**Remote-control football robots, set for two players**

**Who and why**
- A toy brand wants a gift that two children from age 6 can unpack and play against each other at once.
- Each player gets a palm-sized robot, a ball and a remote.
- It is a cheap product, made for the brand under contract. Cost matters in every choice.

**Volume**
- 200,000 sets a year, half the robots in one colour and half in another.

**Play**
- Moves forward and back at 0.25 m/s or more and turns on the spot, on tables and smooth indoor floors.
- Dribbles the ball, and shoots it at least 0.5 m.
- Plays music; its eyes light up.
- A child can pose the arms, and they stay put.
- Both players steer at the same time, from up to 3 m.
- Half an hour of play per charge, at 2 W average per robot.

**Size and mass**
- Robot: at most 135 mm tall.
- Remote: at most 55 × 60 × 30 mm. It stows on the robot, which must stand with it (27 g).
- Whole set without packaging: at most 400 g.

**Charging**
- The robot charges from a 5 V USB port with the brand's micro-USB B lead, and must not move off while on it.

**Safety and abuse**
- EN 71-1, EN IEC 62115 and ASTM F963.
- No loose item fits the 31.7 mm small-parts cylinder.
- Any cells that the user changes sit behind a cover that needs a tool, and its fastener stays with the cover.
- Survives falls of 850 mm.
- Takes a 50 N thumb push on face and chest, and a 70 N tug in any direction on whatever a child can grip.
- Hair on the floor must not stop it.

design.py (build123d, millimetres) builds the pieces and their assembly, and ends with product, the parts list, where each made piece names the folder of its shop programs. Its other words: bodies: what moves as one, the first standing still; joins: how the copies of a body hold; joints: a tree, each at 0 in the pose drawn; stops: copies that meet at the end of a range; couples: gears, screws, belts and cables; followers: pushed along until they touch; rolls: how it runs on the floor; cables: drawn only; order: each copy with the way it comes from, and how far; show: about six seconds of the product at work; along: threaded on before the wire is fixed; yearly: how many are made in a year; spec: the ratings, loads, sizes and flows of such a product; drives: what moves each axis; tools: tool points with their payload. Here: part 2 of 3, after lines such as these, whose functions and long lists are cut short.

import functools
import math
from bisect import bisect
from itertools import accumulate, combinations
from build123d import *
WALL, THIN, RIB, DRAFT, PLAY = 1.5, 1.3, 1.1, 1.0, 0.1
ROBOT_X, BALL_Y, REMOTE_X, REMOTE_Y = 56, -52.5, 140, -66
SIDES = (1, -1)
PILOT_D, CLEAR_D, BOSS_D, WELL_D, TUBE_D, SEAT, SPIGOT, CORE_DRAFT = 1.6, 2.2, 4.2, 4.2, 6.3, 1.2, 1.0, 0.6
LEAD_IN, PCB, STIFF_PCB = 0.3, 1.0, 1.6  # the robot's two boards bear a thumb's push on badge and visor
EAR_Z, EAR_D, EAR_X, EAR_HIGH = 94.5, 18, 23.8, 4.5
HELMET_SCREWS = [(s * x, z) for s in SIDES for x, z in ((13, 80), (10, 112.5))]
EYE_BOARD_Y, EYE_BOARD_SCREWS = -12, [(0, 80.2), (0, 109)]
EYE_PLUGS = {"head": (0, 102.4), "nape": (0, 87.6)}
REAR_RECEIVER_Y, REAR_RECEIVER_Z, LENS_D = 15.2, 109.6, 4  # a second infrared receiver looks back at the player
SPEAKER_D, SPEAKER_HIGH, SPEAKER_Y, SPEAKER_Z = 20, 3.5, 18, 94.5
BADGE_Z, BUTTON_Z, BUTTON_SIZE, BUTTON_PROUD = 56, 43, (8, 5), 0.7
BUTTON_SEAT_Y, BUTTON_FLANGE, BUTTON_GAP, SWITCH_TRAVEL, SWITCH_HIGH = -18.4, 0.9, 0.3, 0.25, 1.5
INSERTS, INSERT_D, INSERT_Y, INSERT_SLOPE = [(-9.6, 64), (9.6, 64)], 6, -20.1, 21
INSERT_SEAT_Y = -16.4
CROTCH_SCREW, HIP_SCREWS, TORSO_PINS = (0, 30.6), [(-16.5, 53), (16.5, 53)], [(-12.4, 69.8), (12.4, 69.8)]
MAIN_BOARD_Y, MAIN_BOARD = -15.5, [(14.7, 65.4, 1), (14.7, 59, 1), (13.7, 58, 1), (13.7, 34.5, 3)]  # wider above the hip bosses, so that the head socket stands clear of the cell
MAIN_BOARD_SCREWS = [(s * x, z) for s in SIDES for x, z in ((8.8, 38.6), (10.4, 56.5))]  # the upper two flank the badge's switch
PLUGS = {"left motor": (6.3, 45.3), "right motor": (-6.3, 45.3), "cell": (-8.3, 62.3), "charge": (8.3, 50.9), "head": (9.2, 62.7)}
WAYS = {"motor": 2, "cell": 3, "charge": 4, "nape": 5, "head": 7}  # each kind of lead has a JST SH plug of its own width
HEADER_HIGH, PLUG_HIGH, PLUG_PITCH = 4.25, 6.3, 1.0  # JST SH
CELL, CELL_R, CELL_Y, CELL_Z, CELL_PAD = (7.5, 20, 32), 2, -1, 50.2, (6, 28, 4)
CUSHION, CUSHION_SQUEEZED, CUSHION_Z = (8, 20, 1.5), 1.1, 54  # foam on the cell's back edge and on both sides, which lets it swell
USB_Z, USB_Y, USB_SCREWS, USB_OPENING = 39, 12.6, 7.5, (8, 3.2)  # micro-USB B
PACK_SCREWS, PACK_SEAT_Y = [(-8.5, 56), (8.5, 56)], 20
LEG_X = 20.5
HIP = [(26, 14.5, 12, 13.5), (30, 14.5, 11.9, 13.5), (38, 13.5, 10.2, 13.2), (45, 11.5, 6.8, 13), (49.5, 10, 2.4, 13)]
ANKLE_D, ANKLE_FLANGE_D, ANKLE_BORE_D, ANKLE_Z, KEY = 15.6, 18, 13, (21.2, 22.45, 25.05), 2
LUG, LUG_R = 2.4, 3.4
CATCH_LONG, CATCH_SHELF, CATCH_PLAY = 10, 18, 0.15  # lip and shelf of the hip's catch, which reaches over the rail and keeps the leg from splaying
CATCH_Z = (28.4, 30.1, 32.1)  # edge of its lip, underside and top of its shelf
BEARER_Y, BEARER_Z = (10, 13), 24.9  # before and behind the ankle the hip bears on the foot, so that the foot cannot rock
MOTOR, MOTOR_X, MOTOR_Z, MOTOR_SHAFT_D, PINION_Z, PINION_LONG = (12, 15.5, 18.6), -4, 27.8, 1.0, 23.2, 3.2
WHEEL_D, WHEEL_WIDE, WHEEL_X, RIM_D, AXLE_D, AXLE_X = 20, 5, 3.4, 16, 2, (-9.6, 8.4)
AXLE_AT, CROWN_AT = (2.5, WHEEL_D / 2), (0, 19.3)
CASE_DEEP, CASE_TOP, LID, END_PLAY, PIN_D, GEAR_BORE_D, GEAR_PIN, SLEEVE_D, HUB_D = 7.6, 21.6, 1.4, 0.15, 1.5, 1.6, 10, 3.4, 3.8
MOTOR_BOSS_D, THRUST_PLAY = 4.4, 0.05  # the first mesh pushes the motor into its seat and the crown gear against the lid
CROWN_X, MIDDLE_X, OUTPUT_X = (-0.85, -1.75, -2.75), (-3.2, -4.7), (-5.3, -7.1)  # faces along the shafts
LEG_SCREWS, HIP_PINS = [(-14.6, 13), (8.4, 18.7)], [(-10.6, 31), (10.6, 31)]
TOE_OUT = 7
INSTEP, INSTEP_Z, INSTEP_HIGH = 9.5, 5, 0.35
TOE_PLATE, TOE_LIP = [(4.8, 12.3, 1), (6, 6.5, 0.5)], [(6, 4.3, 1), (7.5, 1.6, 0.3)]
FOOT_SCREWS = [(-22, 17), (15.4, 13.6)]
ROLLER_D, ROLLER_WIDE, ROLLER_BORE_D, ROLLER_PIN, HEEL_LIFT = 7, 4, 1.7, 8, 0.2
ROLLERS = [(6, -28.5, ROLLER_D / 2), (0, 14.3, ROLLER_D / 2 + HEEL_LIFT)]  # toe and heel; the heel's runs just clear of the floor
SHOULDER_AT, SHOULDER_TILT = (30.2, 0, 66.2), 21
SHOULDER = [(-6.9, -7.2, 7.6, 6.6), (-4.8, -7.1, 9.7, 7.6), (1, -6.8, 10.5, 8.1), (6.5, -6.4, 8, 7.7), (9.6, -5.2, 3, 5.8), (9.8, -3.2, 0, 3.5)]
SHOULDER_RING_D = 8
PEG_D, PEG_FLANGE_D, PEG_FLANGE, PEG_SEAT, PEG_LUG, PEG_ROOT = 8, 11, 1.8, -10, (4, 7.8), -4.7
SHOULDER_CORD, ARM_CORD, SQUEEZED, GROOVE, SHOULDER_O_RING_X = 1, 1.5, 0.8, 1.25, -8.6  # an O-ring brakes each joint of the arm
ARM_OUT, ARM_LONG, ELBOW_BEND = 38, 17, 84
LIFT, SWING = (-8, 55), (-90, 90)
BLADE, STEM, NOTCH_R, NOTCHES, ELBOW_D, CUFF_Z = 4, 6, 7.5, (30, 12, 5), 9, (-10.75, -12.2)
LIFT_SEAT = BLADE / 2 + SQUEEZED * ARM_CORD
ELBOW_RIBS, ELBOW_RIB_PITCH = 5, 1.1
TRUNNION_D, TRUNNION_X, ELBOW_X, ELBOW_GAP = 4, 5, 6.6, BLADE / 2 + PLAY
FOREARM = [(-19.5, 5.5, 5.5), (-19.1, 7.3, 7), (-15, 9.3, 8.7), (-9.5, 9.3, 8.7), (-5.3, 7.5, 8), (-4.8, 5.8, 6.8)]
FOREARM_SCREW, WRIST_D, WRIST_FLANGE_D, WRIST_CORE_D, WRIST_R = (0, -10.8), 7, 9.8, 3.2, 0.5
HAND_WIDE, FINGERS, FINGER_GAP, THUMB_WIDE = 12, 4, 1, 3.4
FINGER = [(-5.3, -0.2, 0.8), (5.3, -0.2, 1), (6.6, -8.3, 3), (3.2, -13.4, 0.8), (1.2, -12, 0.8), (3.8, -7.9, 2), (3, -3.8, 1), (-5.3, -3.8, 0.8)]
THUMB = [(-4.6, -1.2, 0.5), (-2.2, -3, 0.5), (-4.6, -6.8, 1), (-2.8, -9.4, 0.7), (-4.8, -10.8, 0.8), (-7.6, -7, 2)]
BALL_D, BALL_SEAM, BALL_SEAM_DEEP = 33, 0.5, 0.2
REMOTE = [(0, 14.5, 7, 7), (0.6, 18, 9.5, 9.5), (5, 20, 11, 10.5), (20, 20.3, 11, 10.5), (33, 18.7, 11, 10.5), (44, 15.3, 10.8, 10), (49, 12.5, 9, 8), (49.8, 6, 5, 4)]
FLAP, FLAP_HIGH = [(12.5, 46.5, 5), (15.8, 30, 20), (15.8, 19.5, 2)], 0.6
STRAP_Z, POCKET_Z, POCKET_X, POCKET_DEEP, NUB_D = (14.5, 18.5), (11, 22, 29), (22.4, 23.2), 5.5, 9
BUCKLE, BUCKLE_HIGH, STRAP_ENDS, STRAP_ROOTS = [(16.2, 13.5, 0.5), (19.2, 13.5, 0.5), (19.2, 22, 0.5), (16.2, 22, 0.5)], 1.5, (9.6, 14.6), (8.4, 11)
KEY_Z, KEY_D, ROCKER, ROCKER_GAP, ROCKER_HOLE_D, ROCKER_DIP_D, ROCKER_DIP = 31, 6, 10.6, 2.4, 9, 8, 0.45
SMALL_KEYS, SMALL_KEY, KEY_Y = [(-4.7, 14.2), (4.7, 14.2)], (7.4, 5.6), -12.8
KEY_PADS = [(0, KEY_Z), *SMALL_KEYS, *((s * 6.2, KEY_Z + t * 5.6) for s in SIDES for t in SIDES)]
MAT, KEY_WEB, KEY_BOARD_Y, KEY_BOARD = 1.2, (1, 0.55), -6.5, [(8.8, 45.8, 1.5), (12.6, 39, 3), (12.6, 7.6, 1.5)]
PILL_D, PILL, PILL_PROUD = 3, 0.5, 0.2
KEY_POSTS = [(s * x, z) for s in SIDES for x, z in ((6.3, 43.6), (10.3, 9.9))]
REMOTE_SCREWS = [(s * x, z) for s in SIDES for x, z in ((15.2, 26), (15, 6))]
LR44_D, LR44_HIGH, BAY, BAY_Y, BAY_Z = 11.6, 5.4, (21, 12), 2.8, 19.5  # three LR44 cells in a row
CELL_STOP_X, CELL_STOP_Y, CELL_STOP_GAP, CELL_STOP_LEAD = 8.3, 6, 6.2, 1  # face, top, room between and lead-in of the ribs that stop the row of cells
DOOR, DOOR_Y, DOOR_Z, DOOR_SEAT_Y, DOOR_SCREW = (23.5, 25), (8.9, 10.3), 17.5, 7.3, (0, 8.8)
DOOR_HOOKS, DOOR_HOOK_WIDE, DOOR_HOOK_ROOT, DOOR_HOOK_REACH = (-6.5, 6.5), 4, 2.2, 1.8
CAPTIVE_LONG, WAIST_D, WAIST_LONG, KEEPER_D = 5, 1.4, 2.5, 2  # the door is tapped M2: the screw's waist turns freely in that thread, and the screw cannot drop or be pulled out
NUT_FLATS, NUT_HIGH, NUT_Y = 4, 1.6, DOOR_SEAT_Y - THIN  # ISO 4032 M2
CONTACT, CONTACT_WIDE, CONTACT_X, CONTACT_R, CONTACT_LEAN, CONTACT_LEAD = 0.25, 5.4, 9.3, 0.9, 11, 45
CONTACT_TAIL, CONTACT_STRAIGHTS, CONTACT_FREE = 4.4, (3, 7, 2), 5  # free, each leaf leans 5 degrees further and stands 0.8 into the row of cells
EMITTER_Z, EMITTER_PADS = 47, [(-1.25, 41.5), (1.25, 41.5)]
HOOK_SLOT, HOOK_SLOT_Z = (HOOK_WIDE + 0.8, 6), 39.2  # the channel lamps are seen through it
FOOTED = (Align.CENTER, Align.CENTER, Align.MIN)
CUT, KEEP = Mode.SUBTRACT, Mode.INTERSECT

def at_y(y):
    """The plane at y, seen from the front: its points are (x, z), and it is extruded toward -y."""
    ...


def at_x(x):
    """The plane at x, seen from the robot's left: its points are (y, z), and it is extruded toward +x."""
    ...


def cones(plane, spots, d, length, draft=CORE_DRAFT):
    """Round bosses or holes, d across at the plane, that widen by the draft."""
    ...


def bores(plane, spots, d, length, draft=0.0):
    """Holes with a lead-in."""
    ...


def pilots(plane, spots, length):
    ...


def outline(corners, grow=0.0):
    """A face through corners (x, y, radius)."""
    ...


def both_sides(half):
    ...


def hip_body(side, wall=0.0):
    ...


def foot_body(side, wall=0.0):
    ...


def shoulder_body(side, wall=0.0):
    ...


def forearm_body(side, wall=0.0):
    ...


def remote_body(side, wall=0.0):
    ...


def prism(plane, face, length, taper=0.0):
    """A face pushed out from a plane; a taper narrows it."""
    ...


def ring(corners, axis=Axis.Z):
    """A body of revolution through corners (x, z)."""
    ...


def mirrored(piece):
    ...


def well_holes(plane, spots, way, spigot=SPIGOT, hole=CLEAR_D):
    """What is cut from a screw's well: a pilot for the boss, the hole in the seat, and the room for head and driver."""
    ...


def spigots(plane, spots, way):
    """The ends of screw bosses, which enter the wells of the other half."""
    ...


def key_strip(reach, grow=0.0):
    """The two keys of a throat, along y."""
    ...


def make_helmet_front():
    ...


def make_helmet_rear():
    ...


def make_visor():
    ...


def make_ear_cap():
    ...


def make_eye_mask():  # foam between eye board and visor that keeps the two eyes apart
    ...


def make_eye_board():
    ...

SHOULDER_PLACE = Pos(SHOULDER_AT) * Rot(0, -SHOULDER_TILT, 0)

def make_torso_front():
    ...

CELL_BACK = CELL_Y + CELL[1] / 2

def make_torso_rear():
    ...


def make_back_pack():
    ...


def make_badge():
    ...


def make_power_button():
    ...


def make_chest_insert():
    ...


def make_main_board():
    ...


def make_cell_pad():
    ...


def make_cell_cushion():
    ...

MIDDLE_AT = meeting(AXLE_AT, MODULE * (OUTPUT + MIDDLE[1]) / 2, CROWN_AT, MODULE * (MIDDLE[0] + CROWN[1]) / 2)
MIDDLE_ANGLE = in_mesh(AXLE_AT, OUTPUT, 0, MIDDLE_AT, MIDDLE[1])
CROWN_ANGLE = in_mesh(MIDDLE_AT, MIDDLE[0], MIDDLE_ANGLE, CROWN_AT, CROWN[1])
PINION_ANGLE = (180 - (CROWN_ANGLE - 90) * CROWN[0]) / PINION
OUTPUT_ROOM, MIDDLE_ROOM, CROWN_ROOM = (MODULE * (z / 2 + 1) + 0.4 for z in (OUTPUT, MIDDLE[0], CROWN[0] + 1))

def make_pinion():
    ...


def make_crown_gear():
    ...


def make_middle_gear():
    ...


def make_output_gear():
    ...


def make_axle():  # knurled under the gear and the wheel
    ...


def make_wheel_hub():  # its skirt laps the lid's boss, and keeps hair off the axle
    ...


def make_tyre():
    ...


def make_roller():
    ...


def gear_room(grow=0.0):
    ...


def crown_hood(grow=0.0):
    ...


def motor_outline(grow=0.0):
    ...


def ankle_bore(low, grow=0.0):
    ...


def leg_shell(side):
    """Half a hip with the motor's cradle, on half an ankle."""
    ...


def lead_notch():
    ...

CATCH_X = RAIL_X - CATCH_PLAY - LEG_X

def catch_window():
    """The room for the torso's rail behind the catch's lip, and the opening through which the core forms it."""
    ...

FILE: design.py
def make_left_leg_inner():
    lug_x, lug_z = HIP_SCREWS[1][0] - LEG_X, HIP_SCREWS[1][1]
    shafts, deep = [CROWN_AT, MIDDLE_AT], CASE_DEEP + THIN
    (low, under, top), core = CATCH_Z, hip_body(-1, WALL / 2)
    with BuildPart() as part:
        add(leg_shell(-1))
        add(prism(at_x(0), gear_room(RIB), -deep, DRAFT))
        add(prism(at_x(0), crown_hood(), -deep + 0.2, DRAFT))
        add(cones(at_x(0), LEG_SCREWS, BOSS_D + 0.2, -6.5, -DRAFT))
        add(cones(at_x(-CASE_DEEP), [*shafts, AXLE_AT], 4, -2.2, -3))
        with BuildSketch(Plane.XY.offset(HIP[-1][0] - 1)):  # the lug that the torso clamps
            Polygon((0, -LUG / 2 - 0.04), (0, LUG / 2 + 0.04), (-9, LUG / 2 - 0.06), (-9, -LUG / 2 + 0.06), align=None)
        lug = extrude(amount=10, mode=Mode.PRIVATE)
        add(lug & prism(at_y(3), outline([(0, 47, 0), (0, lug_z + LUG_R, 0), (lug_x - LUG_R, lug_z + LUG_R - 0.2, 3), (lug_x - LUG_R, 47, 0)]), 6))
        add(cones(at_y(3), [(lug_x, lug_z)], CLEAR_D, 6, 0), mode=CUT)
        with BuildSketch(at_x(CATCH_X - WALL)):  # the catch, whose shelf runs on past the window on both sides
            add(outline(both_sides([(CATCH_SHELF / 2, top, 0.5), (CATCH_SHELF / 2, under + PLAY, 0.5), (CATCH_LONG / 2, under, 0), (CATCH_LONG / 2, low, 0)])))
        add(extrude(amount=4 * WALL, taper=-DRAFT, mode=Mode.PRIVATE) - core)
        add(catch_window(), mode=CUT)
        add(prism(at_x(0), gear_room(), -CASE_DEEP, DRAFT), mode=CUT)
        for d, depth in ((2 * CROWN_ROOM, -CROWN_X[2] + 0.5), (5.5, CASE_DEEP)):
            add(cones(at_x(-depth), [CROWN_AT], d, depth, DRAFT), mode=CUT)
        add(ankle_bore(CROWN_AT[1] - 2), mode=CUT)
        with BuildSketch(Plane.XY.offset(HIP[0][0])):  # the seat of the motor's boss
            with Locations((MOTOR_X / 2 + 1 + PLAY, 0)):
                SlotCenterToCenter(2 - MOTOR_X, MOTOR_BOSS_D + 2 * PLAY)
        extrude(amount=3, mode=CUT)
        add(lead_notch(), mode=CUT)
        add(bores(at_x(-CASE_DEEP), shafts, PIN_D + 0.04, (CASE_DEEP - GEAR_PIN) / 2 - 0.05), mode=CUT)
        add(bores(at_x(-CASE_DEEP), [AXLE_AT], AXLE_D + 0.2, -4), mode=CUT)
        add(pilots(at_x(0), LEG_SCREWS, -5.5), mode=CUT)
        add(bores(at_x(0), HIP_PINS, 1.7, -5, CORE_DRAFT), mode=CUT)
    return part.part


def make_left_leg_outer():
    shafts = [CROWN_AT, MIDDLE_AT]
    with BuildPart() as part:
        add(leg_shell(1))
        with BuildSketch(at_x(0)):
            add([gear_room(RIB), crown_hood()])
            with Locations(LEG_SCREWS):
                Circle(BOSS_D / 2 + 0.1)
        extrude(amount=LID)
        add(cones(at_x(LID), shafts, 4, 0.9, -3))
        add(cones(at_x(LID), [AXLE_AT], 4.6, WHEEL_X - LID - 0.3, -3))
        add(cones(at_x(0), HIP_PINS, 1.6, -1.8, -4))
        add(ankle_bore(ANKLE_Z[1]), mode=CUT)
        add(bores(at_x(0), shafts, PIN_D + 0.04, (GEAR_PIN - CASE_DEEP) / 2 + 0.05), mode=CUT)
        add(bores(at_x(0), [AXLE_AT], AXLE_D + 0.2, 5), mode=CUT)
        add(cones(at_x(0), LEG_SCREWS, CLEAR_D, LID, 0), mode=CUT)
    return part.part


def make_right_leg_inner():
    return mirrored(make_left_leg_inner())


def make_right_leg_outer():
    return mirrored(make_left_leg_outer())


# Feet

ROLLER_ROOM = ROLLER_WIDE / 2 + 2 * PLAY


def foot_openings(side):
    """The holes in the seam: for the ankle, for the wheel or the gear case's belly, and for the rollers."""
    toe, heel = ROLLERS
    with BuildPart() as holes:
        with BuildSketch(Plane.XY.offset(ANKLE_Z[0])):
            Circle(ANKLE_D / 2 + PLAY)
            add(key_strip(ANKLE_FLANGE_D / 2 - 0.3, PLAY), rotation=90 - TOE_OUT)
        extrude(amount=6)
        add(cones(Plane.XY.offset(ANKLE_Z[1]), [(0, 0)], ANKLE_FLANGE_D + 0.4, -2, 0))
        with BuildSketch(at_x(-side)):
            add(outline([(-4.5, 0, 0), (9.5, 0, 0), (13, 7, 0), (-9.5, 7, 0)] if side < 0 else [(-4.5, -1, 0), (8.5, -1, 0), (12.2, 7, 0), (-8.5, 7, 0)]))
        extrude(amount=side * 11.3, taper=DRAFT)
        with BuildSketch(at_x(side * ROLLER_ROOM)):
            with Locations((heel[1] - 3, heel[2])):  # the heel's runs into the wheel's
                SlotCenterToCenter(6, ROLLER_D + 0.8)
        extrude(amount=-side * 3, taper=-DRAFT)
        if side > 0:
            add(cones(at_x(toe[0] + ROLLER_ROOM), [toe[1:]], ROLLER_D + 0.8, -toe[0] - ROLLER_ROOM - 1, DRAFT))
    return holes.part


def foot_shell(side):
    """Half a foot, with the raised instep, the toe plate and the lip under it."""
    panels = []
    for corners, high, y in (([(INSTEP, 30, 0), (INSTEP, INSTEP_Z, 4)], INSTEP_HIGH, 25), (TOE_PLATE, 2 * INSTEP_HIGH, -30), (TOE_LIP, 2 * INSTEP_HIGH, -31.5)):
        with BuildPart() as panel:
            add(foot_body(side, -high))
            add(prism(at_y(y), outline(both_sides(corners)), y + 42), mode=KEEP)
        panels.append(panel.part)
    with BuildPart() as room:
        add(foot_body(side, WALL))
        with Locations(Pos(0, 0, ANKLE_Z[1] - PLAY / 2) * Rot(0, side * DRAFT, 0)):
            Box(40, ANKLE_FLANGE_D + 2, 6, align=FOOTED, mode=CUT)
        add(cones(at_x(-side), FOOT_SCREWS, BOSS_D if side > 0 else TUBE_D, side * 18), mode=CUT)
        add(cones(at_x(0), [at[1:] for at in ROLLERS], 4, side * 16), mode=CUT)
    with BuildPart() as part:
        add(foot_body(side))
        for panel in panels:
            add(panel)
        add(room.part, mode=CUT)
        for way in SIDES:  # level seats for the hip's bearers
            with Locations((0, way * sum(BEARER_Y) / 2, BEARER_Z)):
                Box(3, BEARER_Y[1] - BEARER_Y[0], 1.2, align=(Align.MIN if side > 0 else Align.MAX, Align.CENTER, Align.MAX))
        add(cones(at_x(side), [ROLLERS[1][1:]], 3.8, side * 4.4, -DRAFT))
        add(cones(at_x(0), [ROLLERS[0][1:]], 3.9, ROLLERS[0][0] + (5.2 if side > 0 else -ROLLER_ROOM), -DRAFT))  # the toe roller lies outside the seam
        add(foot_openings(side), mode=CUT)
        for x, y, z in ROLLERS:
            add(bores(at_x(x + side * ROLLER_ROOM), [(y, z)], PIN_D + 0.04, side * (ROLLER_PIN / 2 + 0.05 - ROLLER_ROOM)), mode=CUT)
    return part.part


def make_left_foot_outer():
    with BuildPart() as part:
        add(foot_shell(1))
        add(spigots(at_x(0), FOOT_SCREWS, -1))
        add(pilots(at_x(-SPIGOT), FOOT_SCREWS, 6), mode=CUT)
    return part.part


def make_left_foot_inner():
    with BuildPart() as part:
        add(foot_shell(-1))
        add(well_holes(at_x(0), FOOT_SCREWS, -1), mode=CUT)
    return part.part


def make_right_foot_outer():
    return mirrored(make_left_foot_outer())


def make_right_foot_inner():
    return mirrored(make_left_foot_inner())


# Arms. The shoulder is drawn about the lift axis with x along its swing axis; the other pieces hang along -z.

def arm_slot():
    """What the upper arm's stem sweeps; its two ends are the stops of the lift."""
    low, high = (ARM_OUT - SHOULDER_TILT - 90 + lift for lift in LIFT)
    along = [Vector(16, 0).rotate(Axis.Z, a) + Vector(0, way * STEM / 2).rotate(Axis.Z, a) for a, way in ((low, -1), ((low + high) / 2, 0), (high, 1))]
    roots = [Vector(0, way * STEM / 2).rotate(Axis.Z, a) for a, way in ((high, 1), (low, -1))]
    return prism(at_y(BLADE / 2 + 0.2), outline([(p.X, p.Y, 0) for p in along + roots]), BLADE + 0.4)


def shoulder_shell(side):
    with BuildPart() as peg:
        add(ring([(SHOULDER[0][0] + 0.6, 0), (SHOULDER[0][0] + 0.6, PEG_D / 2), (PEG_SEAT - 0.15, PEG_D / 2), (PEG_SEAT - 0.2, PEG_FLANGE_D / 2),
                  (PEG_SEAT - 0.2 - PEG_FLANGE, PEG_FLANGE_D / 2), (PEG_SEAT - 0.4 - PEG_FLANGE, 0)], Axis.X))
        split(bisect_by=Plane.XZ, keep=Keep.TOP if side > 0 else Keep.BOTTOM)
    with BuildPart() as room:
        add(shoulder_body(side, THIN))
        add(cones(at_y(-BLADE / 2 if side > 0 else LIFT_SEAT), [(0, 0)], TUBE_D + 0.3, side * 8), mode=CUT)
        with Locations(Pos(PEG_ROOT, 0, 0) * Rot(0, 0, side * DRAFT)):  # the wall is thicker under the peg
            Box(6, 30, 30, align=(Align.MAX, Align.CENTER, Align.CENTER), mode=CUT)
    with BuildPart() as part:
        add(shoulder_body(side))
        add(peg.part)
        add(arm_slot(), mode=CUT)
        add(room.part, mode=CUT)
    return part.part


def make_left_shoulder_front():
    with BuildPart() as groove:
        with BuildSketch(at_y(-5)):
            Circle(SHOULDER_RING_D / 2 + 0.25)
            Circle(SHOULDER_RING_D / 2 - 0.25, mode=CUT)
        extrude(amount=5)
        add(shoulder_body(1, 0.25), mode=CUT)
    with BuildPart() as part:
        add(shoulder_shell(1))
        add(groove.part, mode=CUT)
        with BuildSketch(at_y(-3.5)):  # the lug that meets the torso's stops
            with Locations((PEG_SEAT - 0.2 - PEG_FLANGE / 2, 0)):
                Rectangle(PEG_FLANGE, PEG_LUG[0])
        extrude(amount=PEG_LUG[1] - 3.5)
        add(cones(at_y(-BLADE / 2), [(0, 0)], TUBE_D + 0.3, 0.5, 0))
        add(cones(at_y(-BLADE / 2), [(0, 0)], BOSS_D, -BLADE / 2 - LIFT_SEAT, -CORE_DRAFT))
        add(pilots(at_y(LIFT_SEAT), [(0, 0)], 9.4), mode=CUT)
    return part.part


def make_left_shoulder_rear():
    with BuildPart() as part:
        add(shoulder_shell(-1))
        add(well_holes(at_y(LIFT_SEAT), [(0, 0)], -1, 0), mode=CUT)
    return part.part


def make_left_upper_arm():
    first, step, count = NOTCHES
    reach = -FOREARM[-1][0]
    with BuildPart() as tongue:  # its square heel stops the elbow when it is straight
        with BuildSketch(at_x(-BLADE)):
            add(outline([(-ELBOW_D / 2, CUFF_Z[1] + 0.5, 0), (ELBOW_D / 2, CUFF_Z[1] + 0.5, 0), (ELBOW_D / 2, -ARM_LONG - reach + 0.08, 0.3), (-ELBOW_D / 2, -ARM_LONG - reach + 0.08, ELBOW_D / 2)]))
            with Locations([(-ELBOW_D / 2, CUFF_Z[1] - (k + 1) * ELBOW_RIB_PITCH) for k in range(ELBOW_RIBS)]):
                RegularPolygon(0.4, 4, mode=CUT)
        extrude(amount=2 * BLADE)
        with BuildSketch(Plane.XY.offset(-30)):
            Polygon((0, -200), (BLADE / 2, 0), (0, 200), (-BLADE / 2, 0), align=None)
        extrude(amount=30, mode=KEEP)
    with BuildPart() as part:
        with BuildSketch(at_y(0)):
            Circle(NOTCH_R)
            Polygon((0, 0), (0, -12), (12, -12), (12, -2), align=None, mode=KEEP)
            with PolarLocations(NOTCH_R + 0.3, count, first - 90, step * count):
                RegularPolygon(0.9, 3, rotation=180, mode=CUT)
            Circle(4)
            Rectangle(STEM, -CUFF_Z[0] + 0.5, align=(Align.CENTER, Align.MAX))
            Circle(BOSS_D / 2 + PLAY, mode=CUT)
        extrude(amount=BLADE / 2, both=True)
        add(ring([(0, CUFF_Z[0] + 0.1), (reach, CUFF_Z[0], 0.4), (reach, CUFF_Z[1], 0.3), (0, CUFF_Z[1] - 0.1)]))
        add(tongue.part)
        with Locations((0, 0, -ARM_LONG)):
            Cylinder(TRUNNION_D / 2, 2 * TRUNNION_X, rotation=(0, 90, 0))
        ends = part.edges().filter_by(GeomType.CIRCLE).filter_by(lambda e: abs(abs(e.center().X) - TRUNNION_X) < 0.01 and e.center().Z < CUFF_Z[1])
        chamfer(ends, 0.3)
    return part.part


def make_right_shoulder_front():
    return mirrored(make_left_shoulder_front())


def make_right_shoulder_rear():
    return mirrored(make_left_shoulder_rear())


def make_right_upper_arm():
    return mirrored(make_left_upper_arm())


def wrist_bore():
    r, end = WRIST_D / 2 + PLAY, FOREARM[0][0]
    return ring([(0, end - 1), (r + LEAD_IN, end - 1), (r + LEAD_IN, end + 0.05), (r, end + 0.05 + LEAD_IN), (r, end + 3), (0, end + 3)])


def elbow_lug(grow=0.0):
    r = ELBOW_D / 2 + grow
    with BuildSketch() as sketch:
        Circle(r)
        Rectangle(2 * r, 0.8 - FOREARM[-1][0], align=(Align.CENTER, Align.MAX))
    return sketch.sketch


def forearm_shell(side):
    with BuildPart() as room:
        add(forearm_body(side, THIN))
        add(cones(at_x(-side), [FOREARM_SCREW], BOSS_D if side > 0 else TUBE_D, side * 12), mode=CUT)
    with BuildPart() as part:
        add(forearm_body(side))
        with BuildSketch(at_x(side * ELBOW_GAP)):
            add(elbow_lug())
        extrude(amount=side * (ELBOW_X - ELBOW_GAP), taper=DRAFT)
        add(room.part, mode=CUT)
        add(cones(at_x(side * (ELBOW_X - 0.3)), [(0, 0)], 5.5, side, 20), mode=CUT)
        add(bores(at_x(side * ELBOW_GAP), [(0, 0)], TRUNNION_D + 2 * PLAY, side * (TRUNNION_X + 0.2 - ELBOW_GAP)), mode=CUT)
        add(wrist_bore(), mode=CUT)
    return part.part


def make_forearm_outer():
    with BuildPart() as part:
        add(forearm_shell(1))
        add(spigots(at_x(0), [FOREARM_SCREW], -1))
        add(pilots(at_x(-SPIGOT), [FOREARM_SCREW], 8), mode=CUT)
    return part.part


def make_forearm_inner():
    with BuildPart() as part:
        add(forearm_shell(-1))
        add(well_holes(at_x(0), [FOREARM_SCREW], -1), mode=CUT)
        add(bores(at_x(-ELBOW_GAP), [(0, 0)], TRUNNION_D + 2 * SQUEEZED * ARM_CORD, PLAY - GROOVE * ARM_CORD), mode=CUT)
    return part.part


THUMB_Y = (THUMB_WIDE - HAND_WIDE) / 2


def finger_gaps():
    pitch = (HAND_WIDE + FINGER_GAP) / FINGERS
    with BuildPart() as gaps:
        with BuildSketch(at_x(0.5)):
            with Locations((0, -11)), GridLocations(pitch, 0, FINGERS - 1, 1):
                Rectangle(FINGER_GAP - 0.1, 10)
        extrude(amount=8, taper=-DRAFT)
    return gaps.part


def wrist_core(long):
    return cones(Plane.XY.offset(-1), [(0, 0)], WRIST_CORE_D, long, DRAFT)[0]


def make_left_hand():
    neck, flange, under = WRIST_D / 2, WRIST_FLANGE_D / 2, THIN + SQUEEZED * ARM_CORD
    with BuildPart() as part:
        for end in (-HAND_WIDE / 2, HAND_WIDE / 2):
            with BuildSketch(at_y(THUMB_Y)):
                add(outline(FINGER))
            extrude(amount=THUMB_Y - end, taper=CORE_DRAFT)
        with BuildSketch(at_y(THUMB_Y)):
            add(outline(THUMB))
        extrude(amount=THUMB_WIDE / 2 - 0.05, both=True, taper=3)
        add(finger_gaps(), mode=CUT)
        add(ring([(0, -1), (flange, -1), (flange, 0), (neck, 0, WRIST_R), (neck, under, LEAD_IN), (flange, under), (flange, under + WALL - 0.1), (0, under + WALL)]))
        add(wrist_core(6), mode=CUT)
    return part.part


def make_right_hand():
    return mirrored(make_left_hand())


# Ball

def ball_panels():
    """Pyramids from the ball's centre through its 12 pentagons and 20 hexagons, each short of the seams."""
    rise = math.degrees(math.atan(0.5))
    poles = [Vector(0, 0, s) for s in SIDES] + [Vector(s, 0, 0).rotate(Axis.Y, -rise).rotate(Axis.Z, 72 * k) for s in SIDES for k in range(5)]
    near = lambda a, b: 0.1 < (a - b).length < 1.2
    pentagons = [[a * 2 + b for b in poles if near(a, b)] for a in poles]
    hexagons = [[a * 2 + b for a in three for b in three if near(a, b)] for three in combinations(poles, 3) if all(near(a, b) for a, b in combinations(three, 2))]
    panels = []
    for corners in pentagons + hexagons:
        middle = sum(corners, Vector()) / len(corners)
        plane = Plane((0, 0, 0), x_dir=corners[0] - middle, z_dir=middle)
        sizes = [(z, z * (corners[0] - middle).length / middle.length - BALL_SEAM / 2 / math.cos(math.pi / len(corners))) for z in (BALL_D / 3, BALL_D / 2 + 1)]
        rims = [Wire.make_polygon([plane.from_local_coords(Vector(r, 0, z).rotate(Axis.Z, 360 * k / len(corners))) for k in range(len(corners))]) for z, r in sizes]
        sides = [Face(Wire.make_polygon([a.start_point(), a.end_point(), b.end_point(), b.start_point()])) for a, b in zip(*(rim.edges() for rim in rims))]
        panels.append(Solid(Shell([*sides, *map(Face, rims)])).fix())
    return panels


def ball_half():
    r = BALL_D / 2
    with BuildPart() as part:
        Sphere(r, arc_size1=0, align=None)
        add(Compound(ball_panels()), mode=KEEP)
        with Locations((0, 0, -BALL_SEAM_DEEP)):  # the seams fade toward the parting
            Sphere(r - 0.05, arc_size1=0, align=None)
        split(bisect_by=Plane.XY)
        Sphere(r - 2, mode=CUT)
    return part.part


def make_ball_top():  # its tongue is welded into the other half
    r = BALL_D / 2
    with BuildPart() as part:
        add(ball_half())
        add(ring([(r - 2, 0), (r - 1.1, 0), (r - 1.15, -1), (r - 1.95, -1)]))
    return part.part


def make_ball_bottom():
    r = BALL_D / 2
    with BuildPart() as part:
        add(ball_half())
        add(cones(Plane.XY, [(0, 0)], BALL_D - 2.2 + 0.04, 1.05, -3), mode=CUT)
    return part.part


# Remote

def key_outlines(grow=0.0):
    with BuildSketch() as rocker:
        with Locations((0, KEY_Z)):
            add(outline(both_sides([(ROCKER - 1.4, ROCKER, 6.5), (ROCKER + 0.2, ROCKER_GAP / 2, 1)])))
            Circle(ROCKER_HOLE_D / 2, mode=CUT)
        fillet(rocker.vertices().filter_by(lambda v: abs(v.X) < ROCKER_HOLE_D / 2 and v.Y < KEY_Z + ROCKER_GAP), 0.6)
        mirror(about=Plane.XZ.offset(-KEY_Z))
    with BuildSketch() as keys:
        add([Face(face.outer_wire().offset_2d(grow)) if grow else face for face in rocker.faces()])
        with Locations((0, KEY_Z)):
            Circle(KEY_D / 2 + grow)
        with Locations(SMALL_KEYS):
            RectangleRounded(SMALL_KEY[0] + 2 * grow, SMALL_KEY[1] + 2 * grow, 1.6 + grow)
    return keys.sketch


def emitter_bore():
    return ring([(0, EMITTER_Z - PLAY), (2, EMITTER_Z - PLAY), (2, EMITTER_Z + 1.1), (1.55, EMITTER_Z + 1.1), (1.55, 54), (0, 54)])


def pocket_room(side, grow=0.0):
    """The room in the two side pockets."""
    low, _, top = POCKET_Z
    corners = [(POCKET_X[0] - WALL + grow, top - WALL + grow, 0.5), (POCKET_X[0] - WALL + grow, low + WALL - grow, 0.5)]
    return prism(at_y(side), outline(both_sides(corners)), side * (POCKET_DEEP - WALL + grow + 1), DRAFT)


def twin_patches(x, z):
    """Two rounded oblongs between these limits, one on each side."""
    with BuildSketch() as sketch:
        with Locations([(s * sum(x) / 2, sum(z) / 2) for s in SIDES]):
            RectangleRounded(x[1] - x[0], z[1] - z[0], 0.5)
    return sketch.sketch


def remote_shell(side, panels, fittings):
    """Half of the back pack, with its side pockets, the roots of its straps and the nub round the emitter."""
    low, flap, top = POCKET_Z
    with BuildPart() as nub:
        add(ring([(0, EMITTER_Z + 1.5), (NUB_D / 2 + 1, EMITTER_Z + 1.5), (NUB_D / 2 - 1.5, EMITTER_Z + 4.3, 1), (0, EMITTER_Z + 4.4)]))
        split(bisect_by=Plane.XZ, keep=Keep.TOP if side > 0 else Keep.BOTTOM)
    with BuildPart() as room:
        add(remote_body(side, WALL))
        add(pocket_room(side))
        add(fittings, mode=CUT)
        with BuildSketch(at_y(side)):  # the emitter's seat
            with Locations((0, EMITTER_Z + 1)):
                Rectangle(6, 4.2)
        extrude(amount=side * 12, taper=-CORE_DRAFT, mode=CUT)
    with BuildPart() as part:
        add(remote_body(side))
        for panel in panels:
            add(panel)
        add(nub.part)
        add(prism(at_y(0), twin_patches(STRAP_ROOTS, (REMOTE[-1][0] - 1.4, REMOTE[-1][0] + 0.2)), side * 3, 2 * DRAFT))
        add(prism(at_y(0), outline(both_sides([(POCKET_X[0], top - 1, 1), (POCKET_X[0], low, 1.5)])), side * POCKET_DEEP, 2 * DRAFT))
        add(prism(at_y(0), outline(both_sides([(POCKET_X[1] - 0.5, top, 2), (POCKET_X[1], flap, 0.5)])), side * (POCKET_DEEP + 0.5), 2 * DRAFT))
        add(room.part, mode=CUT)
        add(emitter_bore(), mode=CUT)
        add(cones(Plane.XY.offset(EMITTER_Z - 3), [(0, 0)], 3.3, 3, 0), mode=CUT)
    return part.part


def make_remote_front():
    panels = []
    faces = [(outline(both_sides(corners)), high) for corners, high in ((FLAP, FLAP_HIGH), ([(24, STRAP_Z[1], 0), (24, STRAP_Z[0], 0)], 0.8), ([(17, 12.5, 2), (17, 3.5, 3)], FLAP_HIGH))]
    for face, high in (*faces, (twin_patches(STRAP_ENDS, (STRAP_Z[0] - 0.5, STRAP_Z[1] + 0.3)), 1.2), (outline(BUCKLE), BUCKLE_HIGH)):
        with BuildPart() as panel:
            add(remote_body(1, -high))
            add(prism(at_y(-2), face, 12, DRAFT), mode=KEEP)
        panels.append(panel.part)
    fittings = cones(at_y(1), REMOTE_SCREWS, BOSS_D, 14) + cones(at_y(KEY_BOARD_Y - MAT), KEY_POSTS, 3.2, 5)
    with BuildPart() as part:
        add(remote_shell(1, panels, fittings))
        add(prism(at_y(KEY_BOARD_Y - MAT), key_outlines(0.2), 8), mode=CUT)
        add(cones(at_y(KEY_BOARD_Y - MAT), KEY_POSTS, 1.8, -MAT - PCB - 1, -CORE_DRAFT))
        add(spigots(at_y(0), REMOTE_SCREWS, -1))
        add(pilots(at_y(SPIGOT), REMOTE_SCREWS, 7.5), mode=CUT)
    return part.part


BAY_FLOOR = BAY_Y - LR44_D / 2 - PLAY


def bay(grow=0.0):
    with BuildSketch() as sketch:
        with Locations((0, BAY_Z)):
            Rectangle(BAY[0] + 2 * grow, BAY[1] + 2 * grow)
    return prism(at_y(BAY_FLOOR - grow), sketch.sketch, BAY_FLOOR - grow - DOOR_Y[0] - 0.5, -CORE_DRAFT)


def door_outline(grow=0.0):
    with BuildSketch() as sketch:
        with Locations((0, DOOR_Z)):
            RectangleRounded(DOOR[0] + 2 * grow, DOOR[1] + 2 * grow, 2 + grow)
    return sketch.sketch


DOOR_TOP = DOOR_Z + DOOR[1] / 2


def hook_windows():
    """The openings through which the door's hooks reach behind the wall."""
    with BuildSketch() as sketch:
        with Locations([(x, DOOR_TOP + DOOR_HOOK_REACH + 0.4) for x in DOOR_HOOKS]):
            Rectangle(DOOR_HOOK_WIDE + 0.6, DOOR_HOOK_ROOT + DOOR_HOOK_REACH + 1.2, align=(Align.CENTER, Align.MAX))
    return prism(at_y(DOOR_Y[0]), sketch.sketch, 2.5)


def make_remote_rear():
    with BuildPart() as fittings:
        add(cones(at_y(-1), REMOTE_SCREWS, TUBE_D, -14))
        add(prism(at_y(DOOR_Y[0] - THIN), door_outline(RIB), -4))
        add(cones(at_y(NUT_Y - 2.4), [DOOR_SCREW], NUT_FLATS + 3.6, -3))
        add(cones(at_y(NUT_Y), [DOOR_SCREW], TUBE_D + 0.3 + 2 * RIB, -3))
    with BuildPart() as posts:
        add(cones(at_y(KEY_BOARD_Y + PCB), KEY_POSTS, 3.7, -14.6))
    with BuildPart() as cell_stops:  # two ribs beside each contact: in a fall the cells land on them, and do not crush the leaf
        end = (BAY[0] + RIB) / 2
        with BuildSketch(at_y(BAY_FLOOR)):
            with Locations((0, BAY_Z)), GridLocations(CELL_STOP_X + end, CELL_STOP_GAP + THIN, 2, 2):
                Rectangle(end - CELL_STOP_X, THIN)
        extrude(amount=BAY_FLOOR - CELL_STOP_Y, taper=CORE_DRAFT)
        chamfer(cell_stops.edges().filter_by(Axis.Z).group_by(Axis.Y)[-1].filter_by(lambda e: abs(e.center().X) < CONTACT_X), CELL_STOP_LEAD)
    with BuildPart() as part:
        add(remote_shell(-1, [], fittings.part))
        add(posts.part)
        add(bay(RIB))
        add(bay(), mode=CUT)
        add(cell_stops.part)
        add(prism(at_y(DOOR_Y[0]), door_outline(0.15), -4), mode=CUT)
        with BuildSketch(at_y(BAY_FLOOR + 0.5)):  # the contacts come up through the floor
            with Locations([(s * (BAY[0] / 2 - 1.8), BAY_Z) for s in SIDES]):
                Rectangle(3.5, CONTACT_WIDE + 0.6)
        extrude(amount=3, mode=CUT)
        add(well_holes(at_y(0), REMOTE_SCREWS, -1), mode=CUT)
        add(cones(at_y(KEY_BOARD_Y + PCB), KEY_POSTS, 1.9, -12, -CORE_DRAFT), mode=CUT)
        add(cones(at_y(DOOR_SEAT_Y), [DOOR_SCREW], TUBE_D + 0.3, -2), mode=CUT)
        add(bores(at_y(DOOR_SEAT_Y), [DOOR_SCREW], CLEAR_D, 2), mode=CUT)
        for y, long, taper in ((NUT_Y, 2, 0), (NUT_Y - 2, 0.5, -30)):  # the nut is pressed in from inside
            with BuildSketch(at_y(y)):
                with Locations(DOOR_SCREW):
                    RegularPolygon(NUT_FLATS / 2 - 0.03, 6, major_radius=False)
            extrude(amount=long, taper=taper, mode=CUT)
        add(hook_windows(), mode=CUT)
        with BuildSketch(at_y(DOOR_Y[0] - 2)):
            with Locations((0, HOOK_SLOT_Z)):
                RectangleRounded(*HOOK_SLOT, 0.5)
        extrude(amount=-5, mode=CUT)
    return part.part


def make_cell_door():  # hooked in at the top, and shut by a captive screw
    root, tip, catch, under = DOOR_TOP - DOOR_HOOK_ROOT, DOOR_TOP + DOOR_HOOK_REACH, DOOR_Y[0] - PLAY, DOOR_Y[0] - PLAY - THIN
    with BuildPart() as part:
        with BuildSketch(at_y(DOOR_Y[0])):
            add(door_outline())
        extrude(amount=DOOR_Y[0] - DOOR_Y[1])
        chamfer(part.faces().sort_by(Axis.Y)[-1].outer_wire().edges(), 0.3)
        add(cones(at_y(DOOR_SEAT_Y), [DOOR_SCREW], TUBE_D, DOOR_SEAT_Y - DOOR_Y[0]))
        add(well_holes(at_y(DOOR_SEAT_Y), [DOOR_SCREW], -1, 0, KEEPER_D), mode=CUT)
        for x in DOOR_HOOKS:
            with BuildSketch(at_x(x)):
                Polygon((DOOR_Y[0], root), (under, root + 0.8), (under, tip), (catch - 0.5, tip), (catch, tip - 0.6), (catch, DOOR_TOP), (DOOR_Y[0], DOOR_TOP), align=None)
            extrude(amount=DOOR_HOOK_WIDE / 2, both=True)
    return part.part


PILL_Y = KEY_BOARD_Y - MAT + KEY_WEB[1] + PILL_PROUD
PILL_PLACES = [Location(at_y(PILL_Y)) * Pos(*at) for at in KEY_PADS]


def make_key_mat():
    with BuildPart() as keys:
        with BuildSketch(at_y(KEY_BOARD_Y - MAT)):
            add(key_outlines())
        extrude(amount=KEY_BOARD_Y - MAT - KEY_Y)
        fillet(keys.edges().group_by(Axis.Y)[0], 0.4)
        for way in SIDES:  # each rocker dips between its two ends
            add(cones(Plane.XY.offset(KEY_Z + way * (KEY_D + ROCKER_HOLE_D) / 4), [(0, KEY_Y + ROCKER_DIP - ROCKER_DIP_D / 2)], ROCKER_DIP_D, way * ROCKER, 0), mode=CUT)
    with BuildPart() as part:
        with BuildSketch(at_y(KEY_BOARD_Y)):
            add(outline(both_sides(KEY_BOARD), -0.1))
            with Locations(KEY_POSTS):
                Circle(1, mode=CUT)
        extrude(amount=MAT)
        add(keys.part)
        add(prism(at_y(KEY_BOARD_Y), key_outlines(KEY_WEB[0]), MAT - KEY_WEB[1]), mode=CUT)  # each key stands on a thin web
        add(cones(at_y(PILL_Y), KEY_PADS, PILL_D, PILL, 0), mode=CUT)  # it is moulded onto seven carbon pills
    return part.part


def make_key_board():
    with BuildPart() as part:
        with BuildSketch():
            add(outline(both_sides(KEY_BOARD)))
            with Locations(KEY_POSTS):
                Circle(1, mode=CUT)
            with Locations([(s * (CONTACT_X + CONTACT / 2), BAY_Z) for s in SIDES]):
                SlotOverall(CONTACT_TAIL + 0.4, 1, rotation=90, mode=CUT)
        extrude(amount=PCB)
    return part.part

def make_cell_contact():  # a leaf that stands in the key board along x and leans toward +z
    foot, leaf, tip = CONTACT_STRAIGHTS
    with BuildPart() as part:
        with BuildSketch(at_y(CONTACT_WIDE / 2)):
            with BuildLine():
                leg = Line((-PCB, CONTACT / 2), (foot, CONTACT / 2))
                knee = JernArc(leg @ 1, leg % 1, CONTACT_R + CONTACT / 2, CONTACT_LEAN)
                arm = PolarLine(knee @ 1, leaf, CONTACT_LEAN)
                nose = JernArc(arm @ 1, arm % 1, CONTACT_R + CONTACT / 2, -CONTACT_LEAD)
                PolarLine(nose @ 1, tip, CONTACT_LEAN - CONTACT_LEAD)
            trace(line_width=CONTACT)
        extrude(amount=CONTACT_WIDE)
        with Locations([(0, s * (CONTACT_TAIL + CONTACT_WIDE) / 2, 0) for s in SIDES]):
            Box(2 * PCB, CONTACT_WIDE, 2, align=(Align.MAX, Align.CENTER, Align.CENTER), mode=CUT)
    return part.part


# Bought parts

def make_screw(length):
    with BuildPart() as part:
        add(ring([(0, -length), (0.2, -length), (1, 1.6 - length), (1, 0), (1.9, 0), (1.9, 0.9), (1.3, 1.66), (0, 1.66)]))
        with BuildSketch(Plane.XY.offset(1.66)):
            Rectangle(2, 0.5)
            Rectangle(0.5, 2)
        extrude(amount=-1, mode=CUT)
    return part.part


def make_captive_screw():  # M2, pan head, waisted under the head
    with BuildPart() as part:
        add(ring([(0, -CAPTIVE_LONG), (0.75, -CAPTIVE_LONG), (1, 0.25 - CAPTIVE_LONG), (1, -WAIST_LONG), (WAIST_D / 2, -WAIST_LONG), (WAIST_D / 2, 0), (1.9, 0), (1.9, 0.8), (1.2, 1.6), (0, 1.6)]))
        with BuildSketch(Plane.XY.offset(1.6)):
            Rectangle(2, 0.5)
            Rectangle(0.5, 2)
        extrude(amount=-1, mode=CUT)
    return part.part


def make_nut():  # ISO 4032 M2
    with BuildPart() as part:
        with BuildSketch():
            RegularPolygon(NUT_FLATS / 2, 6, major_radius=False)
        extrude(amount=NUT_HIGH)
        add(ring([(1, 0), (2, 0), (2.4, 0.3), (2.4, NUT_HIGH - 0.3), (2, NUT_HIGH), (1, NUT_HIGH)]), mode=KEEP)
    return part.part


def make_carbon_pill():
    with BuildPart() as part:
        Cylinder(PILL_D / 2, PILL, align=FOOTED)
    return part.part


RECEIVER_PINS = [(-5.3, k * 2.2, -1.4) for k in (-1, 0, 1)]


def make_receiver():  # Minicast package, its lens along z, its leads cropped
    with BuildPart() as part:
        with Locations((-0.9, 0, 0)):
            Box(7, 5, 2.8, align=(Align.CENTER, Align.CENTER, Align.MAX))
        Sphere(LENS_D / 2, arc_size1=0, align=None)
        with Locations(RECEIVER_PINS):
            Box(2, 0.5, 0.4)
    return part.part


def make_pin(length):
    with BuildPart() as part:
        Cylinder(PIN_D / 2, length, align=FOOTED)
        chamfer(part.edges().filter_by(GeomType.CIRCLE), 0.15)
    return part.part


def make_o_ring(bore, cord):
    with BuildPart() as part:
        Torus((bore + cord) / 2, cord / 2)
    return part.part


MOTOR_TAGS = [(-1.5, -5.2), (1.5, -5.2)]


def make_motor():  # its shaft points down
    with BuildPart() as part:
        with BuildSketch():
            add(motor_outline())
        extrude(amount=MOTOR[2])
        add(cones(Plane.XY, [(0, 0)], MOTOR_BOSS_D, -1.2, 0) + cones(Plane.XY.offset(MOTOR[2]), [(0, 0)], MOTOR_BOSS_D, 1.2, 0))
        with Locations([(x, y, MOTOR[2]) for x, y in MOTOR_TAGS]):
            Box(1.2, 0.3, 0.8, align=FOOTED)
        add(cones(Plane.XY.offset(-2), [(0, 0)], MOTOR_SHAFT_D + 0.06, MOTOR[2] + 2.1, 0), mode=CUT)
        add(cones(Plane.XY.offset(1.9), [(0, 0)], 9.4, 13.2, 0), mode=CUT)
    return part.part


def make_motor_rotor():
    with BuildPart() as part:
        add(cones(Plane.XY.offset(PINION_Z - MOTOR_Z), [(0, 0)], MOTOR_SHAFT_D, MOTOR[2] + MOTOR_Z - PINION_Z, 0))
        add(cones(Plane.XY.offset(2), [(0, 0)], 9, 13, 0))
        with BuildSketch(Plane.XY.offset(PINION_Z - MOTOR_Z + 0.4)):  # a straight knurl bites into the pinion
            with PolarLocations(MOTOR_SHAFT_D / 2 - 0.05, 8):
                RegularPolygon(0.1, 4)
        extrude(amount=PINION_LONG - 1)
    return part.part


def make_cell():
    with BuildPart() as part:
        Box(*CELL)
        fillet(part.edges().filter_by(Axis.Z), CELL_R)
    return part.part


def make_speaker():
    with BuildPart() as part:
        add(ring([(0, 0.8), (SPEAKER_D / 2 - 1.5, 0.2), (SPEAKER_D / 2 - 1.5, 0), (SPEAKER_D / 2, 0), (SPEAKER_D / 2, 2), (5, 2.2), (5, SPEAKER_HIGH), (0, SPEAKER_HIGH)]))
    return part.part


def make_usb_socket():  # micro-USB B on a flange
    with BuildPart() as part:
        with BuildSketch():
            SlotCenterToCenter(2 * USB_SCREWS, 5)
            with GridLocations(2 * USB_SCREWS, 0, 2, 1):
                Circle(CLEAR_D / 2, mode=CUT)
        extrude(amount=-1)
        with BuildSketch():
            RectangleRounded(7.5, 2.6, 0.7)
        extrude(amount=5.8)
        with BuildSketch(Plane.XY.offset(5.8)):
            RectangleRounded(6.9, 1.85, 0.4)
            Rectangle(5, 0.6, mode=CUT)
        extrude(amount=-3.5, mode=CUT)
    return part.part


def make_switch():
    with BuildPart() as part:
        Box(5.2, 5.2, 0.8, align=FOOTED)
        add(cones(Plane.XY.offset(0.8), [(0, 0)], 2.1, -0.5, 0), mode=CUT)
    return part.part


def make_switch_stem():
    with BuildPart() as part:
        add(cones(Plane.XY.offset(SWITCH_HIGH), [(0, 0)], 2, 0.3 + SWITCH_TRAVEL - SWITCH_HIGH, 0))
    return part.part


def make_connector(ways):  # JST SH, upright, with its keyed plug in it
    with BuildPart() as part:
        Box(ways + 2, 2.9, HEADER_HIGH, align=FOOTED)
        Box(ways + 1, 1.9, PLUG_HIGH, align=FOOTED)
        with Locations((0, 1.1, 0)):
            Box(1, 0.6, PLUG_HIGH, align=FOOTED)
    return part.part


def make_button_cell():  # LR44
    with BuildPart() as part:
        add(ring([(0, 0), (LR44_D / 2, 0, 0.4), (LR44_D / 2, LR44_HIGH - 0.3, 0.4), (4.5, LR44_HIGH - 0.3), (4.4, LR44_HIGH), (0, LR44_HIGH)]))
    return part.part


def make_emitter():  # 3 mm lamp
    with BuildPart() as part:
        add(ring([(0, 0), (1.9, 0), (1.9, 1), (1.5, 1), (1.5, 5.16, 1.45), (0, 5.16)]))
        with Locations([(x, 0, -2) for x, _ in EMITTER_PADS]):
            Box(0.5, 0.5, 4)
    return part.part


# Places in one robot, and in one remote

def facing(point, way, x_dir=None):
    return Location(Plane(point, x_dir=x_dir, z_dir=way))


def other_side(place, mirror_piece=False):
    """The place on the robot's right for a mirrored piece, or for a piece that serves both sides."""
    plane, flip = Plane(place), lambda v: Vector(-v.X, v.Y, v.Z)
    return facing(flip(plane.origin), flip(plane.z_dir), flip(plane.x_dir) * (-1 if mirror_piece else 1))


def pair(*places):
    return [*places, *map(other_side, places)]


def from_behind(spots, y):
    return [facing((x, y, z), (0, 1, 0), (1, 0, 0)) for x, z in spots]


def on_shaft(at, x=0.0, angle=0.0):
    return LEG_PLACE * Location(at_x(x)) * Pos(*at) * Rot(0, 0, angle)


ROBOTS = GREEN, BLUE = [Pos(-ROBOT_X, 0, 0), Pos(ROBOT_X, 0, 0)]
REMOTES = [Pos(-REMOTE_X, REMOTE_Y, 0), Pos(REMOTE_X, REMOTE_Y, 0)]
BALL_PLACE = Pos(0, BALL_Y, BALL_D / 2)
LEG_PLACE = Pos(LEG_X, 0, 0)
FOOT_PLACE = LEG_PLACE * Rot(0, 0, TOE_OUT)
MOTOR_PLACE = LEG_PLACE * Pos(MOTOR_X, 0, MOTOR_Z)
ARM_PLACE = Pos(SHOULDER_AT) * Rot(0, -ARM_OUT, 0)
FOREARM_PLACE = ARM_PLACE * Pos(0, 0, -ARM_LONG) * Rot(-ELBOW_BEND, 0, 0)
HAND_PLACE = FOREARM_PLACE * Pos(0, 0, FOREARM[0][0])
RIGHT_LEG, RIGHT_FOOT, RIGHT_SHOULDER, RIGHT_ARM, RIGHT_HAND = (other_side(p, True) for p in (LEG_PLACE, FOOT_PLACE, SHOULDER_PLACE, ARM_PLACE, HAND_PLACE))
ROLLER_PLACES = [FOOT_PLACE * Location(at_x(x)) * Pos(*at) for x, *at in ROLLERS]
SWITCH_PLACES = [Location(at_y(MAIN_BOARD_Y)) * Pos(0, z) for z in (BADGE_Z, BUTTON_Z)]
WELL_SEAT = SPIGOT + SEAT
MAIN_BACK, EYE_BACK = MAIN_BOARD_Y + STIFF_PCB, EYE_BOARD_Y + STIFF_PCB
RECEIVER_PLACE = from_behind([(0, REAR_RECEIVER_Z)], REAR_RECEIVER_Y)[0]


def each(piece, *places, of=ROBOTS):
    """Copies of a piece at these places in both robots, or in both remotes."""
    return [whole * place * piece for whole in of for place in places or [Pos()]]


if __name__ == "__main__":
    helmet_front, helmet_rear, torso_front, torso_rear, back_pack = make_helmet_front(), make_helmet_rear(), make_torso_front(), make_torso_rear(), make_back_pack()
    left_leg_inner, left_leg_outer, right_leg_inner, right_leg_outer = make_left_leg_inner(), make_left_leg_outer(), make_right_leg_inner(), make_right_leg_outer()
    left_upper_arm, right_upper_arm, forearm_outer, forearm_inner = make_left_upper_arm(), make_right_upper_arm(), make_forearm_outer(), make_forearm_inner()
    ball_top, ball_bottom, screw = make_ball_top(), make_ball_bottom(), make_screw(6)
    assembly = Compound(children=[
        GREEN * torso_front,  # Green torso front-1
        GREEN * torso_rear,  # Green torso rear-1
        GREEN * back_pack,  # Green back pack-1
        GREEN * helmet_front,  # Green helmet front-1
        GREEN * helmet_rear,  # Green helmet rear-1
        GREEN * LEG_PLACE * left_leg_inner,  # Green left leg inner-1
        GREEN * LEG_PLACE * left_leg_outer,  # Green left leg outer-1
        GREEN * RIGHT_LEG * right_leg_inner,  # Green right leg inner-1
        GREEN * RIGHT_LEG * right_leg_outer,  # Green right leg outer-1
        GREEN * ARM_PLACE * left_upper_arm,  # Green left upper arm-1
        GREEN * RIGHT_ARM * right_upper_arm,  # Green right upper arm-1
        *each(forearm_outer, *pair(FOREARM_PLACE), of=[GREEN]),  # Green forearm outer
        *each(forearm_inner, *pair(FOREARM_PLACE), of=[GREEN]),  # Green forearm inner
        GREEN * BALL_PLACE * ball_top,  # Green ball top-1
        GREEN * BALL_PLACE * Rot(180, 0, 180) * ball_bottom,  # Green ball bottom-1
        BLUE * torso_front,  # Blue torso front-1
        BLUE * torso_rear,  # Blue torso rear-1
        BLUE * back_pack,  # Blue back pack-1
        BLUE * helmet_front,  # Blue helmet front-1
        BLUE * helmet_rear,  # Blue helmet rear-1
        BLUE * LEG_PLACE * left_leg_inner,  # Blue left leg inner-1
        BLUE * LEG_PLACE * left_leg_outer,  # Blue left leg outer-1
        BLUE * RIGHT_LEG * right_leg_inner,  # Blue right leg inner-1
        BLUE * RIGHT_LEG * right_leg_outer,  # Blue right leg outer-1
        BLUE * ARM_PLACE * left_upper_arm,  # Blue left upper arm-1
        BLUE * RIGHT_ARM * right_upper_arm,  # Blue right upper arm-1
        *each(forearm_outer, *pair(FOREARM_PLACE), of=[BLUE]),  # Blue forearm outer
        *each(forearm_inner, *pair(FOREARM_PLACE), of=[BLUE]),  # Blue forearm inner
        BLUE * BALL_PLACE * ball_top,  # Blue ball top-1
        BLUE * BALL_PLACE * Rot(180, 0, 180) * ball_bottom,  # Blue ball bottom-1
        *each(make_visor()),  # Visor
        *each(make_ear_cap(), *pair(facing((EAR_X, 0, EAR_Z), (1, 0, 0)))),  # Ear cap
        *each(make_eye_mask(), Location(at_y(EYE_BOARD_Y))),  # Eye mask
        *each(make_eye_board(), Location(at_y(EYE_BACK))),  # Eye board
        *each(make_receiver(), RECEIVER_PLACE),  # Rear receiver
        *each(make_speaker(), facing((0, SPEAKER_Y, SPEAKER_Z), (0, -1, 0))),  # Speaker
        *each(make_badge()),  # Badge
        *each(make_power_button()),  # Power button
        *each(make_chest_insert(), *(Location(at_y(INSERT_SEAT_Y)) * Pos(*at) for at in INSERTS)),  # Chest insert
        *each(make_main_board(), Location(at_y(MAIN_BACK))),  # Main board
        *each(make_switch(), *SWITCH_PLACES),  # Switch
        *each(make_switch_stem(), *SWITCH_PLACES),  # Switch stem
        *each(make_connector(WAYS["motor"]), *from_behind([PLUGS["left motor"], PLUGS["right motor"]], MAIN_BACK)),  # Connector
        *each(make_connector(WAYS["cell"]), *from_behind([PLUGS["cell"]], MAIN_BACK)),  # Cell connector
        *each(make_connector(WAYS["charge"]), *from_behind([PLUGS["charge"]], MAIN_BACK)),  # Charge connector
        *each(make_connector(WAYS["head"]), *from_behind([PLUGS["head"]], MAIN_BACK), *from_behind([EYE_PLUGS["head"]], EYE_BACK)),  # Head connector
        *each(make_connector(WAYS["nape"]), *from_behind([EYE_PLUGS["nape"]], EYE_BACK)),  # Nape connector
        *each(make_cell_pad(), Location(at_y(CELL_Y - CELL[1] / 2)) * Pos(0, CELL_Z)),  # Cell pad
        *each(make_cell_cushion(), *from_behind([(0, CUSHION_Z)], CELL_BACK), *pair(Location(at_x(CELL[0] / 2)) * Pos(CELL_BACK - CELL_R - CUSHION[0] / 2, CUSHION_Z))),  # Cell cushion
        *each(make_cell(), Pos(0, CELL_Y, CELL_Z)),  # Lithium cell
        *each(make_usb_socket(), *from_behind([(0, USB_Z)], USB_Y)),  # Charging socket
        *each(make_motor(), MOTOR_PLACE, other_side(MOTOR_PLACE, True)),  # Motor
        *each(make_motor_rotor(), *pair(MOTOR_PLACE)),  # Motor rotor
        *each(make_pinion(), *pair(MOTOR_PLACE * Pos(0, 0, PINION_Z - MOTOR_Z) * Rot(0, 0, PINION_ANGLE))),  # Pinion
        *each(make_crown_gear(), *pair(on_shaft(CROWN_AT, 0, CROWN_ANGLE))),  # Crown gear
        *each(make_middle_gear(), *pair(on_shaft(MIDDLE_AT, 0, MIDDLE_ANGLE))),  # Middle gear
        *each(make_output_gear(), *pair(on_shaft(AXLE_AT))),  # Output gear
        *each(make_pin(GEAR_PIN), *pair(*(on_shaft(at, -(CASE_DEEP + GEAR_PIN) / 2) for at in (CROWN_AT, MIDDLE_AT)))),  # Gear pin
        *each(make_axle(), *pair(on_shaft(AXLE_AT))),  # Axle
        *each(make_wheel_hub(), *pair(on_shaft(AXLE_AT, WHEEL_X))),  # Wheel hub
        *each(make_tyre(), *pair(on_shaft(AXLE_AT, WHEEL_X))),  # Tyre
        *each(make_left_foot_outer(), FOOT_PLACE),  # Left foot outer
        *each(make_left_foot_inner(), FOOT_PLACE),  # Left foot inner
        *each(make_right_foot_outer(), RIGHT_FOOT),  # Right foot outer
        *each(make_right_foot_inner(), RIGHT_FOOT),  # Right foot inner
        *each(make_roller(), *pair(*ROLLER_PLACES)),  # Roller
        *each(make_pin(ROLLER_PIN), *pair(*(p * Pos(0, 0, -ROLLER_PIN / 2) for p in ROLLER_PLACES))),  # Roller pin
        *each(make_left_shoulder_front(), SHOULDER_PLACE),  # Left shoulder front
        *each(make_left_shoulder_rear(), SHOULDER_PLACE),  # Left shoulder rear
        *each(make_right_shoulder_front(), RIGHT_SHOULDER),  # Right shoulder front
        *each(make_right_shoulder_rear(), RIGHT_SHOULDER),  # Right shoulder rear
        *each(make_left_hand(), HAND_PLACE),  # Left hand
        *each(make_right_hand(), RIGHT_HAND),  # Right hand
        *each(make_o_ring(PEG_D, SHOULDER_CORD), *pair(SHOULDER_PLACE * Location(at_x(SHOULDER_O_RING_X)))),  # Shoulder O-ring
        *each(make_o_ring(TRUNNION_D, ARM_CORD), *pair(SHOULDER_PLACE * Location(at_y((BLADE / 2 + LIFT_SEAT) / 2)))),  # Lift O-ring
        *each(make_o_ring(TRUNNION_D, ARM_CORD), *pair(FOREARM_PLACE * Location(at_x(-ELBOW_GAP - ARM_CORD / 2 - PLAY)))),  # Elbow O-ring
        *each(make_o_ring(WRIST_D, ARM_CORD), *pair(HAND_PLACE * Pos(0, 0, THIN + SQUEEZED * ARM_CORD / 2))),  # Wrist O-ring
        *each(screw, *from_behind(HELMET_SCREWS, WELL_SEAT)),  # Helmet screw
        *each(screw, *from_behind(EYE_BOARD_SCREWS, EYE_BACK), *from_behind(MAIN_BOARD_SCREWS, MAIN_BACK)),  # Board screw
        *each(make_screw(8), *from_behind(HIP_SCREWS, LUG / 2 + SEAT), *from_behind([CROTCH_SCREW], WELL_SEAT)),  # Torso screw
        *each(make_screw(5), *(facing((s * USB_SCREWS, USB_Y - 1, USB_Z), (0, -1, 0)) for s in SIDES)),  # Socket screw
        *each(screw, *from_behind(PACK_SCREWS, PACK_SEAT_Y + SEAT)),  # Pack screw
        *each(screw, *pair(*(on_shaft(at, LID) for at in LEG_SCREWS))),  # Leg screw
        *each(screw, *pair(*(FOOT_PLACE * facing((-WELL_SEAT, *at), (-1, 0, 0)) for at in FOOT_SCREWS))),  # Foot screw
        *each(screw, *pair(SHOULDER_PLACE * facing((0, LIFT_SEAT + SEAT, 0), (0, 1, 0)))),  # Shoulder screw
        *each(screw, *pair(FOREARM_PLACE * facing((-WELL_SEAT, *FOREARM_SCREW), (-1, 0, 0)))),  # Forearm screw
        *each(make_remote_front(), of=REMOTES),  # Remote front
        *each(make_remote_rear(), of=REMOTES),  # Remote rear
        *each(make_cell_door(), of=REMOTES),  # Cell door
        *each(make_key_mat(), of=REMOTES),  # Key mat
        *each(make_carbon_pill(), *PILL_PLACES, of=REMOTES),  # Carbon pill
        *each(make_key_board(), Location(at_y(KEY_BOARD_Y + PCB)), of=REMOTES),  # Key board
        *each(make_cell_contact(), *pair(facing((CONTACT_X + CONTACT, KEY_BOARD_Y + PCB, BAY_Z), (-1, 0, 0), (0, 1, 0))), of=REMOTES),  # Cell contact
        *each(make_button_cell(), *(facing(((k - 1.5) * LR44_HIGH, BAY_Y, BAY_Z), (1, 0, 0)) for k in range(3)), of=REMOTES),  # Button cell
        *each(make_emitter(), Pos(0, 0, EMITTER_Z), of=REMOTES),  # Emitter
        *each(screw, *from_behind(REMOTE_SCREWS, WELL_SEAT), of=REMOTES),  # Remote screw
